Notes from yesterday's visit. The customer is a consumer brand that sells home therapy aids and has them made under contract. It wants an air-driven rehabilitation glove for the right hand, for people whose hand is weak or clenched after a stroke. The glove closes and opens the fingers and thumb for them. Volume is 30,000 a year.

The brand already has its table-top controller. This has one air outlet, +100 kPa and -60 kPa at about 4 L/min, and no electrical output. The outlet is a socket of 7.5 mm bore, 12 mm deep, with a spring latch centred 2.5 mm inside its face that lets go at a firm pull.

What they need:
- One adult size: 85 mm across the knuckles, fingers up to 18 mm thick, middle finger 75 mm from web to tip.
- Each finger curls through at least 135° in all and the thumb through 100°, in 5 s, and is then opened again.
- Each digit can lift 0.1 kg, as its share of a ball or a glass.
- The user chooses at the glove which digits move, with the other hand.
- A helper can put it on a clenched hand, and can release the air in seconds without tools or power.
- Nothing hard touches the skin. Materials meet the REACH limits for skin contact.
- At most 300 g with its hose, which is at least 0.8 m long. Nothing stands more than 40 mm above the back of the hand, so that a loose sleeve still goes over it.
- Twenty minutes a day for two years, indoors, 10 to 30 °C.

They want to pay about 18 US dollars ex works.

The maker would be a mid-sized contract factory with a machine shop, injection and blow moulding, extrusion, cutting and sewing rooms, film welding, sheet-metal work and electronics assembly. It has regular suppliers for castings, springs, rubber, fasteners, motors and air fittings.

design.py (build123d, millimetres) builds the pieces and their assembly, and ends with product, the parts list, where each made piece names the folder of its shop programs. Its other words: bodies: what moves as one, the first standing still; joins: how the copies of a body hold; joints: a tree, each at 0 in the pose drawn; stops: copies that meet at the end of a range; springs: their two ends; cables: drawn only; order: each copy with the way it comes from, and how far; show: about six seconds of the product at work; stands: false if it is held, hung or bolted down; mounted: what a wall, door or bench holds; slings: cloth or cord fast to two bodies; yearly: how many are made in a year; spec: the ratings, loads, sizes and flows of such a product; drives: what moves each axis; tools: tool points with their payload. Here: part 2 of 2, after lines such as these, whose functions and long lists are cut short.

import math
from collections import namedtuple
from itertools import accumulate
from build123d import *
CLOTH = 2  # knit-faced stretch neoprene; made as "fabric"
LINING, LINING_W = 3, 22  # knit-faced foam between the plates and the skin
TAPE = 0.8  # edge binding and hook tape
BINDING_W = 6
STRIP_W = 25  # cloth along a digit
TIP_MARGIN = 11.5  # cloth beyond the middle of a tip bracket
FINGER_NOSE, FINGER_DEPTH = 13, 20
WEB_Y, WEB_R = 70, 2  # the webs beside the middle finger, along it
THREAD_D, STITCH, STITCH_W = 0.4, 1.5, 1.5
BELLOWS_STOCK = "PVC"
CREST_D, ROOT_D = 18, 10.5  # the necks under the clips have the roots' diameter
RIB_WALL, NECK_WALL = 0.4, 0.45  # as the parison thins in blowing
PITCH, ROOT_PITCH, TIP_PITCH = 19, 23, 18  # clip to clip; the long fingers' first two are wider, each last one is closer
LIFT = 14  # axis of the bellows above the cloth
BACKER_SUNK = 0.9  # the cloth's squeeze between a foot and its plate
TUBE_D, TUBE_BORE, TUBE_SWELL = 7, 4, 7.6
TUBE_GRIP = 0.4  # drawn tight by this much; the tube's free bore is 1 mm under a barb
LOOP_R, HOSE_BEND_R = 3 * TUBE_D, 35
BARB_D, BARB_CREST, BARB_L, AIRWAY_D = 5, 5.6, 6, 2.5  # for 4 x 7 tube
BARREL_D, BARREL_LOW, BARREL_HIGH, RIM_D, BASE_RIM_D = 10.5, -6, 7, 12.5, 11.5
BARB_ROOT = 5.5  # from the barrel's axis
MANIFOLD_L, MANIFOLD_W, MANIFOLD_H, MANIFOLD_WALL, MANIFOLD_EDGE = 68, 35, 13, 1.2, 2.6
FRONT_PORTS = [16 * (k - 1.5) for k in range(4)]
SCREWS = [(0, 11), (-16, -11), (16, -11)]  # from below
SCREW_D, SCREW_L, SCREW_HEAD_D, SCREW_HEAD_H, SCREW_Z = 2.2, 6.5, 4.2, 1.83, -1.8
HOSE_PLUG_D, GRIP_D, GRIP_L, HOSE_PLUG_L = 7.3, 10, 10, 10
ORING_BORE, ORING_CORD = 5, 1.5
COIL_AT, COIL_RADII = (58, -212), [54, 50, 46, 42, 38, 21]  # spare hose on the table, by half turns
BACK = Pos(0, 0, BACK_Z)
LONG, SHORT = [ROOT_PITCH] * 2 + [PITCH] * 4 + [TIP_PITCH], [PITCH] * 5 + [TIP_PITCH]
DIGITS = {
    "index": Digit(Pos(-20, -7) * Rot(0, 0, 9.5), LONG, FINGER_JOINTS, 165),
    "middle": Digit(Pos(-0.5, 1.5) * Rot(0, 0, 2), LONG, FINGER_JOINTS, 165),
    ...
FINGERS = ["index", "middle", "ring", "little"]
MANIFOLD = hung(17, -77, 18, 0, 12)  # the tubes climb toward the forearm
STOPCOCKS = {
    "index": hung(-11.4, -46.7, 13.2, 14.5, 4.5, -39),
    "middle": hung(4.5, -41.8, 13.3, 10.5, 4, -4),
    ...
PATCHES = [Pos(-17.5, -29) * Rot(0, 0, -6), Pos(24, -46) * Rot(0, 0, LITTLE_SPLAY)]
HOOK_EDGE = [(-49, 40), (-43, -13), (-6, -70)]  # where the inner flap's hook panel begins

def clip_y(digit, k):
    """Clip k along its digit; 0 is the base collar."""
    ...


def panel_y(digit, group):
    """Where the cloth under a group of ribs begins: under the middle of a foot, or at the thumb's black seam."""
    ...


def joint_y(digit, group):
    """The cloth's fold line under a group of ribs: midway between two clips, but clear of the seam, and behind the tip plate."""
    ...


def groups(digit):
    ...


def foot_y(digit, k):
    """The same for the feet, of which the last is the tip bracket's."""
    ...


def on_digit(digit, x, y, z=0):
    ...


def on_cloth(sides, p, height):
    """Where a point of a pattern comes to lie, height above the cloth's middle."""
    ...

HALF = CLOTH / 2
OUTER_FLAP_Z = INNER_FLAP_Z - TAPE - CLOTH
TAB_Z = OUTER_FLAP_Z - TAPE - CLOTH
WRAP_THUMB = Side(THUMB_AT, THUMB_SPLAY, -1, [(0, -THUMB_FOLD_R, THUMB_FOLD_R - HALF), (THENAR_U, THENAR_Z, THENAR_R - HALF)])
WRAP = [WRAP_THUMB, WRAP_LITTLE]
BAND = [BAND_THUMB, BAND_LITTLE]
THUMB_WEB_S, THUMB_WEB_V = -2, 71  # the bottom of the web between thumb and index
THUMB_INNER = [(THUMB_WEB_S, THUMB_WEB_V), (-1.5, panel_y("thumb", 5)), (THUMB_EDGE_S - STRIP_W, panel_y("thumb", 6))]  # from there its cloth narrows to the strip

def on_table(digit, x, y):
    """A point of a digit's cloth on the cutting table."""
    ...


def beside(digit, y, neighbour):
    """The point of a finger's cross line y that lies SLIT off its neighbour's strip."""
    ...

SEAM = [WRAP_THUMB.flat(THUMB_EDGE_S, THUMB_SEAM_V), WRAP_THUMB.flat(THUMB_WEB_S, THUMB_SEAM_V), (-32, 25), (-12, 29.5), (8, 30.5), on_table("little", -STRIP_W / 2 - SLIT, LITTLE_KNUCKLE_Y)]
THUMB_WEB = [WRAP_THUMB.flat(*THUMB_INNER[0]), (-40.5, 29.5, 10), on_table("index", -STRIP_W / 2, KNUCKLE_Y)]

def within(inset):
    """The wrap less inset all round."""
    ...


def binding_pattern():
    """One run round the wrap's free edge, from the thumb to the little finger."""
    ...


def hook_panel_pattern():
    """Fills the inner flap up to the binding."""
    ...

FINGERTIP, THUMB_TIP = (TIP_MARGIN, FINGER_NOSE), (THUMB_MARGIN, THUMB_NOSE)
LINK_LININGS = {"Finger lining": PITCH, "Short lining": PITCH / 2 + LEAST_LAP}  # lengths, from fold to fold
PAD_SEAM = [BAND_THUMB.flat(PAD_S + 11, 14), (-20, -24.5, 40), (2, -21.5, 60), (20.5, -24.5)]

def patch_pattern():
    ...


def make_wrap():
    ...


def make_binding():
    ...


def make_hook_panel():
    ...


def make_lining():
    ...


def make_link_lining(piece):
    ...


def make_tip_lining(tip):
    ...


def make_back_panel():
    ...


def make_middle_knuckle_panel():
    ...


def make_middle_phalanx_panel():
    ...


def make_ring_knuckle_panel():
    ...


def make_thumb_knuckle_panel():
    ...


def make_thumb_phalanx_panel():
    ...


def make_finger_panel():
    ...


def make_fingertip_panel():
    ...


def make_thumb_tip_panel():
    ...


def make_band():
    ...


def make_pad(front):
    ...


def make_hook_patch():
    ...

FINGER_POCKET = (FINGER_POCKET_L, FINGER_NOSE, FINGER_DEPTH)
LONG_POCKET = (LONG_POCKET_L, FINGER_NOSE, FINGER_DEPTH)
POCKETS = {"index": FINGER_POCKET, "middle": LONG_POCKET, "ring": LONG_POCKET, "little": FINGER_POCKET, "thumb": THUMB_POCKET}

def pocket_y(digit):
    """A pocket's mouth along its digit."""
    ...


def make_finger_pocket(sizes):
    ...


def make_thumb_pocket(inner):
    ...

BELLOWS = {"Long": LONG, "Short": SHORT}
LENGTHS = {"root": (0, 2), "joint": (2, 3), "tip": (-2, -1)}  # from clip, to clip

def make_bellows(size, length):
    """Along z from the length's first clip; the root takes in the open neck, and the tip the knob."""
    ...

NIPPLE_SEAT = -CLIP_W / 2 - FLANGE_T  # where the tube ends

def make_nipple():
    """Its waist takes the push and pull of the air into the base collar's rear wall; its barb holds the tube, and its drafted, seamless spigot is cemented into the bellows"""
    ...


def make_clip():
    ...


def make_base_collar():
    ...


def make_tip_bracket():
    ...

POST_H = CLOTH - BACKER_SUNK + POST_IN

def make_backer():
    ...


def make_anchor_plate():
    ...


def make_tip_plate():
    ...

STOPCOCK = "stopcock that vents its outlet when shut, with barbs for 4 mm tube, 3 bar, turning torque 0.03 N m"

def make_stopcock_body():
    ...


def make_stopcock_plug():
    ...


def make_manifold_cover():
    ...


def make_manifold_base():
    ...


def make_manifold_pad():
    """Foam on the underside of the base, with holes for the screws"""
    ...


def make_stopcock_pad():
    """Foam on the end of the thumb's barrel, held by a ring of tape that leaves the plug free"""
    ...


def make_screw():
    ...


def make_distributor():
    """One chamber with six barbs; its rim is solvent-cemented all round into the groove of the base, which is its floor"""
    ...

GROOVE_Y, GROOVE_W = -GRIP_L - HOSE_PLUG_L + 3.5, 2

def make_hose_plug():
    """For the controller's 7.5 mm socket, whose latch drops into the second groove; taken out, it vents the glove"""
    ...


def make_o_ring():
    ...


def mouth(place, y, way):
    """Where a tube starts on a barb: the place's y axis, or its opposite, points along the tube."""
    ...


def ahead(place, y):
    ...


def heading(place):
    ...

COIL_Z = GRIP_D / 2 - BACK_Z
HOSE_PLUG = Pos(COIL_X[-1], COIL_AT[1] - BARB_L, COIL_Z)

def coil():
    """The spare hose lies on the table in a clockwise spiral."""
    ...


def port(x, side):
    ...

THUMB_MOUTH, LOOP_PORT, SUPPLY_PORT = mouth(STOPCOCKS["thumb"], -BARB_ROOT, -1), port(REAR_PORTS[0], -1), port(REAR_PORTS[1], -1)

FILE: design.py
# each tube: its two mouths, and corners on the way
TUBES = {
    **{f"{d.title()} tube": (mouth(on_digit(d, 0, 0, LIFT), NIPPLE_SEAT, -1), mouth(STOPCOCKS[d], BARB_ROOT, 1), []) for d in DIGITS},
    **{f"{f.title()} feed": (mouth(STOPCOCKS[f], -BARB_ROOT, -1), port(x, 1), []) for f, x in zip(FINGERS, FRONT_PORTS)},
    "Thumb loop": (THUMB_MOUTH, LOOP_PORT, [ahead(THUMB_MOUTH, 37), ahead(LOOP_PORT, 48)]),
    "Supply hose": (SUPPLY_PORT, mouth(HOSE_PLUG, 0, 1), [ahead(SUPPLY_PORT, 21), (44, -150, 22), (COIL_AT[0], -170, COIL_Z)]),
}


def tube_route(name):
    """From barb tip to barb tip."""
    first, last, between = TUBES[name]
    start, end = ahead(first, BARB_L), ahead(last, BARB_L)
    with BuildLine() as route:
        if name == "Supply hose":
            FilletPolyline(start, *between, (*COIL_AT, COIL_Z), radius=HOSE_BEND_R)
            add(coil())
        elif between:
            FilletPolyline(start, *between, end, radius=LOOP_R)
        else:
            handle = 0.34 * (end - start).length
            Bezier(start, start + heading(first) * handle, end + heading(last) * handle, end)
    return route.wire()


def make_tube(name):
    """Silicone tube, 4 x 7, as it lies; it swells over the barbs."""
    first, last, _ = TUBES[name]
    path, seat = tube_route(name), (BARB_D - TUBE_GRIP) / 2
    rings = [Wire.make_circle(d / 2, Plane(ahead(first, BARB_L), z_dir=heading(first))) for d in (TUBE_D, TUBE_BORE)]
    with BuildLine() as wall:
        Polyline((TUBE_BORE / 2, BARB_L), (seat, BARB_L - 1), (seat, 0), (TUBE_SWELL / 2, 0), (TUBE_SWELL / 2, BARB_L - 3))
        Spline((TUBE_SWELL / 2, BARB_L - 3), (TUBE_D / 2, BARB_L), tangents=((0, 1), (0, 1)))
    faces = [face for ring in rings for face in Shell.sweep(ring, path).faces()]
    faces += [Face.revolve(edge, 360, Axis.Y).moved(place) for place in (first, last) for edge in wall.edges()]
    with BuildPart() as tube:
        add(Solid(Shell(faces)))
    return tube.part


# ================================================================ the glove
Copy = namedtuple("Copy", "piece name place body")
COPIES, JOINS, JOINTS, SPRINGS, SLINGS, DRIVES, STOPS = [], [], [], [], [], [], []
HAND = "hand"


def put(piece, place=Pos(), body=HAND):
    name = f"{piece}-{sum(c.piece == piece for c in COPIES) + 1}"
    COPIES.append(Copy(piece, name, BACK * place, body))
    return name


def places(piece):
    return [c.place for c in COPIES if c.piece == piece]


def point(place):
    return [round(v, 2) for v in (BACK * place).position]


def way(place, *direction):
    return [round(v, 4) for v in (place * Pos(*direction)).position - place.position]


def body_at(digit, k):
    """The link that carries clip k."""
    passed = [g for g in DIGITS[digit].joints if g <= k]
    return f"{digit} link {len(passed)}" if passed else HAND


# The controller gives +100 kPa to close and -60 kPa to open; it stands in a case of its own and is left out.
PRESSURE, STROKE_SECONDS = 0.1, 5  # N/mm2
PISTON_AREA = math.pi / 4 * ((CREST_D + ROOT_D) / 2 - RIB_WALL) ** 2
PEAK = round(0.9 * PRESSURE * PISTON_AREA * (LIFT + HALF) / 1000, 2)  # N m, closing a straight digit; suction opens with half of that
CURLED_TORQUE, CURLED_ANGLE, RIB_RATE = 0.094, 33, 0.008  # N m that the ribs and the cloth's stretch leave at this angle of a joint, and what they take for each degree more


def rated(angle):
    """What is left for the hand at the end of a joint's range."""
    return round(CURLED_TORQUE - RIB_RATE * (angle - CURLED_ANGLE), 3)


WRAP_COPY, BINDING, LINING_COPY, BACK_PANEL, BAND_COPY = [put(piece) for piece in ("Wrap", "Binding", "Lining", "Back panel", "Band")]
PADS = [put("Front pad"), put("Rear pad")]
HOOKS = [put("Hook patch", place * Pos(0, 0, OUTER_FLAP_Z)) for place in PATCHES]
HOOK_PANEL = put("Hook panel", WRAP_THUMB.laid(WRAP_THUMB.folds[1].end) * Pos(0, 0, HALF + TAPE))
JOINS += [*([piece, WRAP_COPY, "sew"] for piece in (BINDING, BACK_PANEL, HOOK_PANEL)), *([piece, BAND_COPY, "sew"] for piece in PADS + HOOKS)]
JOINS += [[LINING_COPY, cloth, "glue"] for cloth in (WRAP_COPY, BACK_PANEL)]
# The band isn't sewn on: its hook patches grip the wrap's loop face and peel off by hand, as the flaps do
JOINS += [[patch, WRAP_COPY, "sew"] for patch in HOOKS]

COVER, BASE, DISTRIBUTOR = [put(piece, MANIFOLD) for piece in ("Manifold cover", "Manifold base", "Distributor")]
COVER_SCREWS = [put("Screw", MANIFOLD * Pos(*at, SCREW_Z) * Rot(180, 0, 0)) for at in SCREWS]
MANIFOLD_PAD = put("Manifold pad", MANIFOLD * Pos(0, 0, -MANIFOLD_H / 2))
STOPCOCK_PAD = put("Stopcock pad", STOPCOCKS["thumb"] * Pos(0, 0, BARREL_LOW))
PLUG, SEAL = put("Hose plug", HOSE_PLUG), put("O-ring", HOSE_PLUG * Pos(0, GROOVE_Y, 0) * Rot(90, 0, 0))
HOSE = put("Supply hose")
JOINS += [[DISTRIBUTOR, BASE, "glue"], [MANIFOLD_PAD, BASE, "glue"], [HOSE, DISTRIBUTOR, "press"], [HOSE, PLUG, "press"], [HOSE, COVER, "clamp"]]

OWN_PANELS = {("middle", 3): "Middle knuckle panel", ("middle", 4): "Middle phalanx panel", ("ring", 3): "Ring knuckle panel",
              ("thumb", 4): "Thumb knuckle panel", ("thumb", 5): "Thumb phalanx panel"}


def panels_of(digit):
    """The cloth of each link, from the knuckle on."""
    for g in DIGITS[digit].joints:
        if (digit, g) in OWN_PANELS:
            yield put(OWN_PANELS[digit, g], body=body_at(digit, g))
        else:
            piece = "Finger panel" if g < groups(digit) else "Thumb tip panel" if digit == "thumb" else "Fingertip panel"
            yield put(piece, on_digit(digit, 0, panel_y(digit, g)), body_at(digit, g))


def linings_of(digit):
    """The lining of each link, from its fold to the next."""
    by_length = {length: piece for piece, length in LINK_LININGS.items()}
    for g in DIGITS[digit].joints:
        piece = by_length[joint_y(digit, g + 1) - joint_y(digit, g)] if g < groups(digit) else "Thumb tip lining" if digit == "thumb" else "Fingertip lining"
        yield put(piece, on_digit(digit, 0, joint_y(digit, g), -CLOTH), body_at(digit, g))


def lengths_of(digit):
    """The digit's one bellows, as (copy, first clip, last clip)."""
    size, last = "Long" if DIGITS[digit].pitches is LONG else "Short", groups(digit)
    runs = [("root", *LENGTHS["root"]), *(("joint", k, k + 1) for k in range(LENGTHS["joint"][0], last - 1)), ("tip", last - 1, last)]
    return [(put(f"{size} bellows {length}", on_digit(digit, 0, clip_y(digit, first), LIFT) * Rot(-90, 0, 0), body_at(digit, end)), first, end) for length, first, end in runs]


def fit_digit(digit):
    """Places a digit's pieces, and lists their joins, joints and drives."""
    place, joints, last = DIGITS[digit].place, DIGITS[digit].joints, groups(digit)
    clips = [put("Base collar" if k == 0 else "Tip bracket" if k == last else "Clip", on_digit(digit, 0, foot_y(digit, k)), body_at(digit, k)) for k in range(last + 1)]
    backers = [put("Anchor plate" if k == 0 else "Tip plate" if k == last else "Backer", on_digit(digit, 0, foot_y(digit, k), BACKER_SUNK - CLOTH), body_at(digit, k)) for k in range(last + 1)]
    panels, lengths, nipple = list(panels_of(digit)), lengths_of(digit), put("Nipple", on_digit(digit, 0, 0, LIFT))
    bellows = [copy for copy, _, _ in lengths]
    cloths = [BACK_PANEL if k == 2 and digit in FINGERS[:3] else WRAP_COPY for k in range(min(joints))] + panels
    linings = list(linings_of(digit))
    covers = [LINING_COPY] * min(joints) + linings
    JOINS.extend([backer, other, "glue"] for backer, *others in zip(backers, clips, cloths, covers) for other in others)
    for g, panel in zip(joints, panels):
        splice = [backers[g - 1], clips[g - 1]] if panel_y(digit, g) == clip_y(digit, g - 1) else []
        JOINS.extend([panel, other, "glue"] for other in (*splice, covers[g - 1], covers[g], clips[g]))
    JOINS.extend([[nipple, bellows[0], "glue"], [clips[0], nipple, "snap"]])
    JOINS.extend([clips[k], copy, "snap"] for copy, first, end in lengths for k in range(max(first, 1), end + 1))
    JOINS.extend([a, b, "sew"] for a, b in zip([WRAP_COPY if digit in ("little", "thumb") else BACK_PANEL, *panels], panels))
    # A digit has one chamber and so one drive, listed at the knuckle; the same air bends the joints beyond it, and no joint can be set alone
    # The ribs on the back of the hand stretch the cloth as the digit curls, but the hand keeps them straight and they have no joint
    for (g, name), panel in zip(joints.items(), panels):
        ribs = next(copy for copy, _, end in lengths if end == g)
        angle = DIGITS[digit].curl / len(joints)
        behind, before = [[body_at(digit, k), point(on_digit(digit, 0, clip_y(digit, k), LIFT))] for k in (g - 1, g)]
        JOINTS.append({"name": f"{digit} {name}", "type": "hinge", "on": behind[0], "moves": before[0], "flexes": panel,
                       "at": point(on_digit(digit, 0, joint_y(digit, g), -HALF)), "axis": way(place, -1, 0, 0), "range": [0, angle]})
        SPRINGS.append({"copy": ribs, "from": behind, "to": before})
        if name == "knuckle":
            DRIVES.append({"joint": f"{digit} {name}", "by": [clips[g - 1], ribs], "rated": rated(angle), "peak": PEAK, "speed": round(angle / STROKE_SECONDS, 1)})
        else:
            JOINTS[-1]["holds_by"] = "load"

    under = [(g, panel) for g, panel in zip(joints, panels) if panel_y(digit, g) + PITCH > pocket_y(digit)]
    pieces = ("Inner thumb pocket", "Outer thumb pocket") if digit == "thumb" else ("Long finger pocket" if POCKETS[digit] is LONG_POCKET else "Finger pocket",)
    pockets = [put(piece, on_digit(digit, 0, pocket_y(digit), -CLOTH), body_at(digit, under[-2][0])) for piece in pieces]
    # A long pocket is sewn to its second panel too
    JOINS.extend([copy, panel, "sew"] for copy in pockets for _, panel in dict.fromkeys([under[0], *under[-2:]]))
    JOINS.extend([*pockets, "sew"] for _ in pockets[1:])
    SLINGS.extend([copy, body_at(digit, under[0][0]), body_at(digit, last)] for copy in pockets)

    cock, handle = STOPCOCKS[digit], f"{digit} handle"
    barrel, plug = put("Stopcock body", cock), put("Stopcock plug", cock, handle)
    tube, feed = put(f"{digit.title()} tube"), put("Thumb loop" if digit == "thumb" else f"{digit.title()} feed")
    JOINS.extend([[tube, nipple, "press"], [tube, barrel, "press"], [feed, barrel, "press"], [feed, DISTRIBUTOR, "press"]])
    JOINTS.append({"name": f"{digit} stopcock", "type": "hinge", "on": HAND, "moves": handle, "at": point(cock), "axis": way(cock, 0, 0, -1), "range": [0, 90], "holds_by": [plug, barrel]})
    STOPS.extend({"joint": f"{digit} stopcock", "at": angle, "between": [plug, barrel]} for angle in (0, 90))
    return dict(clips=clips, backers=backers, panels=panels, linings=linings, bellows=bellows, nipple=nipple, pockets=pockets, barrel=barrel, plug=plug, tube=tube, feed=feed)


FITTED = {digit: fit_digit(digit) for digit in DIGITS}
JOINS += [[STOPCOCK_PAD, FITTED["thumb"]["barrel"], "glue"], [FITTED["thumb"]["feed"], COVER, "clamp"], [FITTED["thumb"]["panels"][0], BACK_PANEL, "sew"]]


def step(copies, place=Pos(), direction=(0, 0, 1), travel=30):
    return {"put": list(copies), "from": way(place, *direction), "travel": travel}


def slid_in(copies, place, drop, travel):
    """Along the underside of the cloth from the wrist, then up."""
    return {"put": list(copies), "path": [way(place, 0, 0, -drop), way(place, 0, -travel, 0)]}


def order_of_work():
    # All sewing is done before a stiff piece goes in. The cloth lies open and flat for it, and is closed round the hand last; here it has its worn shape throughout
    # "wound": the binding is fed along the edge as it is sewn, and the band is laid round the glove
    steps = [{"put": [WRAP_COPY]}, step([HOOK_PANEL], direction=(0, -1, 0), travel=120), {"put": [BINDING], "in_place": "wound"}, step([BACK_PANEL])]
    for digit, part in FITTED.items():
        steps += [step([panel], DIGITS[digit].place, (0, 1, 0)) for panel in part["panels"]]
    for digit, part in FITTED.items():
        steps += [step([copy], DIGITS[digit].place, (0, 1, 0), 70) for copy in part["pockets"]]
    # The plates and linings of the last links go in through the pocket's mouth on a flat anvil, which bears them while the feet are pressed on.
    for digit, part in FITTED.items():
        place = DIGITS[digit].place
        depths = [foot_y(digit, k) + TIP_MARGIN - pocket_y(digit) for k in range(groups(digit) + 1)]
        inside = [k for k, depth in enumerate(depths) if depth > 0]
        steps += [slid_in([part["backers"][k]], place, POST_H + BACKER_SUNK + 0.3, depths[k]) for k in inside[::-1]]
        steps += [
            step(part["backers"][:inside[0]], place, (0, 0, -1), 10),
            *(slid_in([lining], place, LINING, depths[g]) if g in inside else step([lining], place, (0, 0, -1), 10)
              for g, lining in reversed([*zip(DIGITS[digit].joints, part["linings"])])),
            {"group": f"{digit} bellows", "steps": [{"put": part["bellows"][:1]}, *(step([copy], place, (0, 1, 0), 15) for copy in part["bellows"][1:])]},  # as blown
            {"group": f"{digit} actuator", "steps": [{"put": [f"@{digit} bellows"]}, step([part["nipple"]], place, (0, -1, 0), 15),
                                                      step(part["clips"][:-1], place, (-1, 0, 0)), step(part["clips"][-1:], place, (1, 0, 0))]},
            step([f"@{digit} actuator"], place),
        ]
    steps.append(slid_in([LINING_COPY], Pos(), LINING, 140))
    harness = [
        {"put": [BASE]}, step([DISTRIBUTOR], MANIFOLD),
        *(step([part["feed"]], MANIFOLD, (0, -1 if digit == "thumb" else 1, 0), 16) for digit, part in FITTED.items()),
        {"group": "hose", "steps": [{"put": [PLUG]}, step([SEAL], HOSE_PLUG, (0, -1, 0), 10), step([HOSE], HOSE_PLUG, (0, 1, 0), 10)]},
        step(["@hose"], MANIFOLD, (0, -1, 0)), step([COVER], MANIFOLD), step(COVER_SCREWS, MANIFOLD, (0, 0, -1), 15),
        step([MANIFOLD_PAD], MANIFOLD, (0, 0, -1), 10),
    ]
    for digit, part in FITTED.items():
        steps.append(step([part["tube"]], DIGITS[digit].place, (0, -1, 0), 12))
        harness.append(step([part["barrel"], part["plug"]], STOPCOCKS[digit], (0, 1, 0), 12))
    harness.append(step([STOPCOCK_PAD], STOPCOCKS["thumb"], (0, 0, -1), 10))
    return steps + [
        {"group": "harness", "steps": harness}, step(["@harness"], MANIFOLD, (0.15, -1, 0)),
        {"group": "band", "steps": [{"put": [BAND_COPY]}, *(step([pad]) for pad in PADS), step(HOOKS, travel=10)]},
        {"put": ["@band"], "in_place": "wound"},
    ]


ORANGE_THREAD, BLACK_THREAD = "#d85c0a", "#141416"
PROUD = THREAD_D / 2


def thread(points, colour=ORANGE_THREAD):
    """Sewing thread through (body, place) points."""
    spots = [Vector(point(place)) for _, place in points]
    ways = [(b - a).normalized() for a, b in zip([spots[0], *spots], [*spots[1:], spots[-1]])]
    return {"d": THREAD_D, "finish": f"{colour} fabric", "through": [[body, list(spot), [round(v, 3) for v in run]] for (body, _), spot, run in zip(points, spots, ways)]}


def spaced(line, stitch=STITCH):
    """A point and the direction at each stitch along a line, and which side of the zigzag it is on."""
    count = round(line.length / stitch)
    return [(line @ (k / count), line % (k / count), k % 2) for k in range(count + 1)]


def zigzag(line, left=0, stitch=STITCH):
    """The needle's points on a pattern, to both sides of a line; left shifts them."""
    return [p + Vector(-run.Y, run.X) * (left + STITCH_W * (side - 0.5)) for p, run, side in spaced(line, stitch)]


def line_through(corners):
    return Wire.make_polygon([c[:2] for c in corners], close=False)


def link_at(digit, y):
    return body_at(digit, max((g for g in DIGITS[digit].joints if joint_y(digit, g) <= y), default=0))


EDGE_STITCH = STITCH_W / 2 + 0.3  # the middle of the overlock, from the cloth's edge


def digit_seams(digit):
    """The overstitching round a pocket's rim, and the overlock along the edges and webs of the back."""
    (length, nose, depth), start = POCKETS[digit], pocket_y(digit)
    full, edge = start + length - nose, STRIP_W / 2 + PROUD

    def at(x, y, z):
        return link_at(digit, y), on_digit(digit, x, y, z)

    def round_the_tip(half, reach, right, left):
        return Wire([Edge.make_line((half, right), (half, full)), Edge.make_ellipse(half, reach, Plane((0, full, 0)), 0, 180), Edge.make_line((-half, full), (-half, left))])

    yield thread([at(p.X, p.Y, -0.5 - 2 * STITCH_W * side) for p, _, side in spaced(round_the_tip(edge, nose + PROUD, start + 1, start + 1))])
    right, left = [WEB_Y + WEB_R if digit == "middle" else panel_y(digit, g) for g in {"index": (4, 3), "little": (3, 4), "thumb": (6, 4)}.get(digit, (4, 4))]
    yield thread([at(p.X, p.Y, PROUD) for p in zigzag(round_the_tip(STRIP_W / 2 - EDGE_STITCH, nose - EDGE_STITCH, right, left))])
    if digit == "middle":
        y = WEB_Y - EDGE_STITCH
        for neighbour, x in (("index", EDGE_STITCH - STRIP_W / 2), ("ring", STRIP_W / 2 - EDGE_STITCH)):
            web = line_through([beside(digit, y, neighbour), on_table(digit, x, y), on_table(digit, x, right)])
            yield thread([(link_at(digit, y), Pos(p.X, p.Y, PROUD)) for p in zigzag(web)])
    if digit == "thumb":
        keel = Wire([Edge.make_line((depth + PROUD, start + 1), (depth + PROUD, full)), Edge.make_ellipse(depth + PROUD, nose + PROUD, Plane((0, full, 0)), 0, 82)])
        yield thread([at(2 * STITCH_W * (side - 0.5), p.Y, -CLOTH - p.X) for p, _, side in spaced(keel)])


def hand_seams():
    """The zigzag between black and orange, the thumb's web, the binding, the hook panel's edge, the pad, and the box stitch over each hook patch."""
    face, on_tape = HALF + PROUD, HALF + TAPE + PROUD
    yield thread([(HAND, on_cloth(WRAP, p, face)) for p in zigzag(line_through(SEAM))], BLACK_THREAD)
    (x, y, radius), inner = THUMB_WEB[1], [WRAP_THUMB.flat(*c) for c in THUMB_INNER[:0:-1]]
    web = line_through([*inner, *THUMB_WEB])
    web = web.fillet_2d(radius, [web.vertices().sort_by_distance((x, y, 0))[0]])
    yield thread([(link_at("thumb", (p - WRAP_THUMB.origin).dot(WRAP_THUMB.along)) if (p - WRAP_THUMB.origin).dot(WRAP_THUMB.out) > THUMB_WEB_S else HAND, on_cloth(WRAP, p, face))
                  for p in zigzag(web, -EDGE_STITCH)])
    hem = Wire(within(BINDING_W - EDGE_STITCH).outer_wire().intersect(binding_pattern()).edges())
    yield thread([(HAND, on_cloth(WRAP, p, on_tape)) for p in zigzag(hem, stitch=2 * STITCH)], BLACK_THREAD)
    hook_edge = Wire(line_through([WRAP_THUMB.palm(x + 1, y) for x, y in HOOK_EDGE]).intersect(hook_panel_pattern()).edges())
    yield thread([(HAND, on_cloth(WRAP, p, on_tape)) for p, _, _ in spaced(hook_edge, 2 * STITCH)], BLACK_THREAD)
    yield thread([(HAND, on_cloth(BAND[:1], p, CLOTH + face)) for p in zigzag(line_through(PAD_SEAM[:2]).trim(0.15, 1))])
    box = patch_pattern().outer_wire()
    for patch in PATCHES:
        yield thread([(HAND, patch * Pos(p.X, p.Y, TAB_Z - PROUD)) for p, _, _ in spaced(box)[:-1]])

def air_flows():
    """From the hose plug to the manifold, through each stopcock and nipple into a digit's bellows, and on to its last group of ribs."""
    air, inlet = {"of": "air", "bar": PRESSURE * 10, "bore": 2}, point(SUPPLY_PORT * Pos(0, BARB_L / 2, 0))
    yield {**air, "in": point(HOSE_PLUG * Pos(0, 1 - GRIP_L - HOSE_PLUG_L, 0)), "out": inlet}
    for digit in DIGITS:
        neck, last_ribs = [point(on_digit(digit, 0, y, LIFT)) for y in (0, clip_y(digit, groups(digit)) - TIP_PITCH / 2)]
        yield {**air, "in": inlet, "out": neck, "open": {f"{digit} stopcock": 0}, "shut": {f"{digit} stopcock": 90}}
        yield {**air, "in": neck, "out": last_ribs}


def curl(share, digits=DIGITS):
    return {f"{d} {name}": round(share * DIGITS[d].curl / len(DIGITS[d].joints), 1) for d in digits for name in DIGITS[d].joints.values()}


ORANGE, BLACK = "#ff7d14 fabric", "#141416 fabric"
ORANGE_CLOTH = ["Back panel", *OWN_PANELS.values(), "Finger panel", "Fingertip panel", "Thumb tip panel",
                "Finger pocket", "Long finger pocket", "Inner thumb pocket", "Outer thumb pocket", "Band", "Front pad", "Rear pad"]
PIECES = {}
for names, material, finish, more in [
    (ORANGE_CLOTH, "fabric", ORANGE, {}),
    (["Wrap", "Hook patch"], "fabric", BLACK, {}),
    (["Lining", *LINK_LININGS, "Fingertip lining", "Thumb tip lining", "Manifold pad", "Stopcock pad"], "foam", BLACK, {}),
    (["Binding", "Hook panel"], "fabric", "#222327 fabric", {}),
    ([f"{size} bellows {length}" for size in BELLOWS for length in LENGTHS], BELLOWS_STOCK, "#101114 plastic", {"flexible": True}),
    (["Clip", "Base collar", "Tip bracket", "Backer", "Anchor plate", "Tip plate", "Nipple"], "ABS", "#23262c plastic", {}),
    (["Hose plug"], "acetal (POM)", "#eef1f6 plastic", {}),
    (["Manifold cover", "Manifold base", "Distributor"], "ABS", "#f5901a plastic", {}),
]:
    for piece in names:
        PIECES[piece] = {"folder": piece.lower().replace(" ", "_"), "material": material, "finish": finish, **more}
PIECES |= {piece: {"bought": f"silicone tube {TUBE_BORE} x {TUBE_D}, cut to length", "material": "silicone", "finish": "#1e2024 rubber", "tube": TUBE_D} for piece in TUBES}
PIECES["Stopcock body"] = {"bought": STOPCOCK, "material": "PC", "finish": "#d9dde0 plastic", "grams": 1}
PIECES["Stopcock plug"] = {"bought": STOPCOCK, "material": "HDPE", "finish": "#eef1f6 plastic", "grams": 1.1}
PIECES["O-ring"] = {"bought": f"ORING {ORING_BORE}x{ORING_CORD}"}
PIECES["Screw"] = {"bought": f"TAPPING {SCREW_D}x{SCREW_L}"}

product = {
    "name": "Pneumatic hand rehabilitation glove",
    "yearly": 30000,
    "stands": False,
    "mounted": [WRAP_COPY],  # not fixed to anything, but worn on the hand
    "pieces": PIECES,
    "bodies": {body: [c.name for c in COPIES if c.body == body] for body in dict.fromkeys(c.body for c in COPIES)},
    "joins": JOINS,
    "joints": JOINTS,
    "stops": STOPS,
    "springs": SPRINGS,
    "slings": SLINGS,
    "drives": DRIVES,
    "tools": [{"on": part["clips"][-1], "at": point(on_digit(digit, 0, clip_y(digit, groups(digit)), -FINGER_DEPTH / 2)), "payload_kg": 0.1} for digit, part in FITTED.items()],
    # The glove has no electrics and no cables; these are the sewing threads of its visible seams
    "cables": [*hand_seams(), *(seam for digit in DIGITS for seam in digit_seams(digit))],
    "order": order_of_work(),
    "show": [
        {"move": curl(0.6, FINGERS) | curl(0.55, ["thumb"]), "seconds": 2},
        {"move": curl(0), "seconds": 1.5},
        {"move": {"thumb stopcock": 90}, "seconds": 0.5},
        {"move": curl(0.9, FINGERS), "seconds": 2},
        {"move": curl(0) | {"thumb stopcock": 0}, "seconds": 1.5},
    ],
    "spec": {
        "grams": 200,
        "flows": list(air_flows()),
        "loads": [{"in": DISTRIBUTOR, "bar": PRESSURE * 10}, {"joint": "thumb stopcock", "newton_metres": 0.7}],  # a fingertip twist against the stop
    },
}

if __name__ == "__main__":

    def copies(piece, shape):
        return [place * shape for place in places(piece)]

    assembly = Compound(children=[
        BACK * make_wrap(),  # Wrap-1
        BACK * make_binding(),  # Binding-1
        BACK * make_lining(),  # Lining-1
        *copies("Finger lining", make_link_lining("Finger lining")),  # Finger lining
        *copies("Short lining", make_link_lining("Short lining")),  # Short lining
        *copies("Fingertip lining", make_tip_lining(FINGERTIP)),  # Fingertip lining
        *copies("Thumb tip lining", make_tip_lining(THUMB_TIP)),  # Thumb tip lining
        *copies("Hook panel", make_hook_panel()),  # Hook panel
        BACK * make_back_panel(),  # Back panel-1
        BACK * make_middle_knuckle_panel(),  # Middle knuckle panel-1
        BACK * make_middle_phalanx_panel(),  # Middle phalanx panel-1
        BACK * make_ring_knuckle_panel(),  # Ring knuckle panel-1
        BACK * make_thumb_knuckle_panel(),  # Thumb knuckle panel-1
        BACK * make_thumb_phalanx_panel(),  # Thumb phalanx panel-1
        *copies("Finger panel", make_finger_panel()),  # Finger panel
        *copies("Fingertip panel", make_fingertip_panel()),  # Fingertip panel
        *copies("Thumb tip panel", make_thumb_tip_panel()),  # Thumb tip panel
        *copies("Finger pocket", make_finger_pocket(FINGER_POCKET)),  # Finger pocket
        *copies("Long finger pocket", make_finger_pocket(LONG_POCKET)),  # Long finger pocket
        *copies("Inner thumb pocket", make_thumb_pocket(True)),  # Inner thumb pocket
        *copies("Outer thumb pocket", make_thumb_pocket(False)),  # Outer thumb pocket
        BACK * make_band(),  # Band-1
        BACK * make_pad(True),  # Front pad-1
        BACK * make_pad(False),  # Rear pad-1
        *copies("Hook patch", make_hook_patch()),  # Hook patch
        *copies("Long bellows root", make_bellows("Long", "root")),  # Long bellows root
        *copies("Long bellows joint", make_bellows("Long", "joint")),  # Long bellows joint
        *copies("Long bellows tip", make_bellows("Long", "tip")),  # Long bellows tip
        *copies("Short bellows root", make_bellows("Short", "root")),  # Short bellows root
        *copies("Short bellows joint", make_bellows("Short", "joint")),  # Short bellows joint
        *copies("Short bellows tip", make_bellows("Short", "tip")),  # Short bellows tip
        *copies("Nipple", make_nipple()),  # Nipple
        *copies("Base collar", make_base_collar()),  # Base collar
        *copies("Clip", make_clip()),  # Clip
        *copies("Tip bracket", make_tip_bracket()),  # Tip bracket
        *copies("Backer", make_backer()),  # Backer
        *copies("Anchor plate", make_anchor_plate()),  # Anchor plate
        *copies("Tip plate", make_tip_plate()),  # Tip plate
        *copies("Stopcock body", make_stopcock_body()),  # Stopcock body
        *copies("Stopcock plug", make_stopcock_plug()),  # Stopcock plug
        *copies("Manifold cover", make_manifold_cover()),  # Manifold cover
        *copies("Manifold base", make_manifold_base()),  # Manifold base
        *copies("Distributor", make_distributor()),  # Distributor
        *copies("Manifold pad", make_manifold_pad()),  # Manifold pad
        *copies("Stopcock pad", make_stopcock_pad()),  # Stopcock pad
        *copies("Screw", make_screw()),  # Screw
        *copies("Hose plug", make_hose_plug()),  # Hose plug
        *copies("O-ring", make_o_ring()),  # O-ring
        BACK * make_tube("Index tube"),  # Index tube-1
        BACK * make_tube("Middle tube"),  # Middle tube-1
        BACK * make_tube("Ring tube"),  # Ring tube-1
        BACK * make_tube("Little tube"),  # Little tube-1
        BACK * make_tube("Thumb tube"),  # Thumb tube-1
        BACK * make_tube("Index feed"),  # Index feed-1
        BACK * make_tube("Middle feed"),  # Middle feed-1
        BACK * make_tube("Ring feed"),  # Ring feed-1
        BACK * make_tube("Little feed"),  # Little feed-1
        BACK * make_tube("Thumb loop"),  # Thumb loop-1
        BACK * make_tube("Supply hose"),  # Supply hose-1
    ])
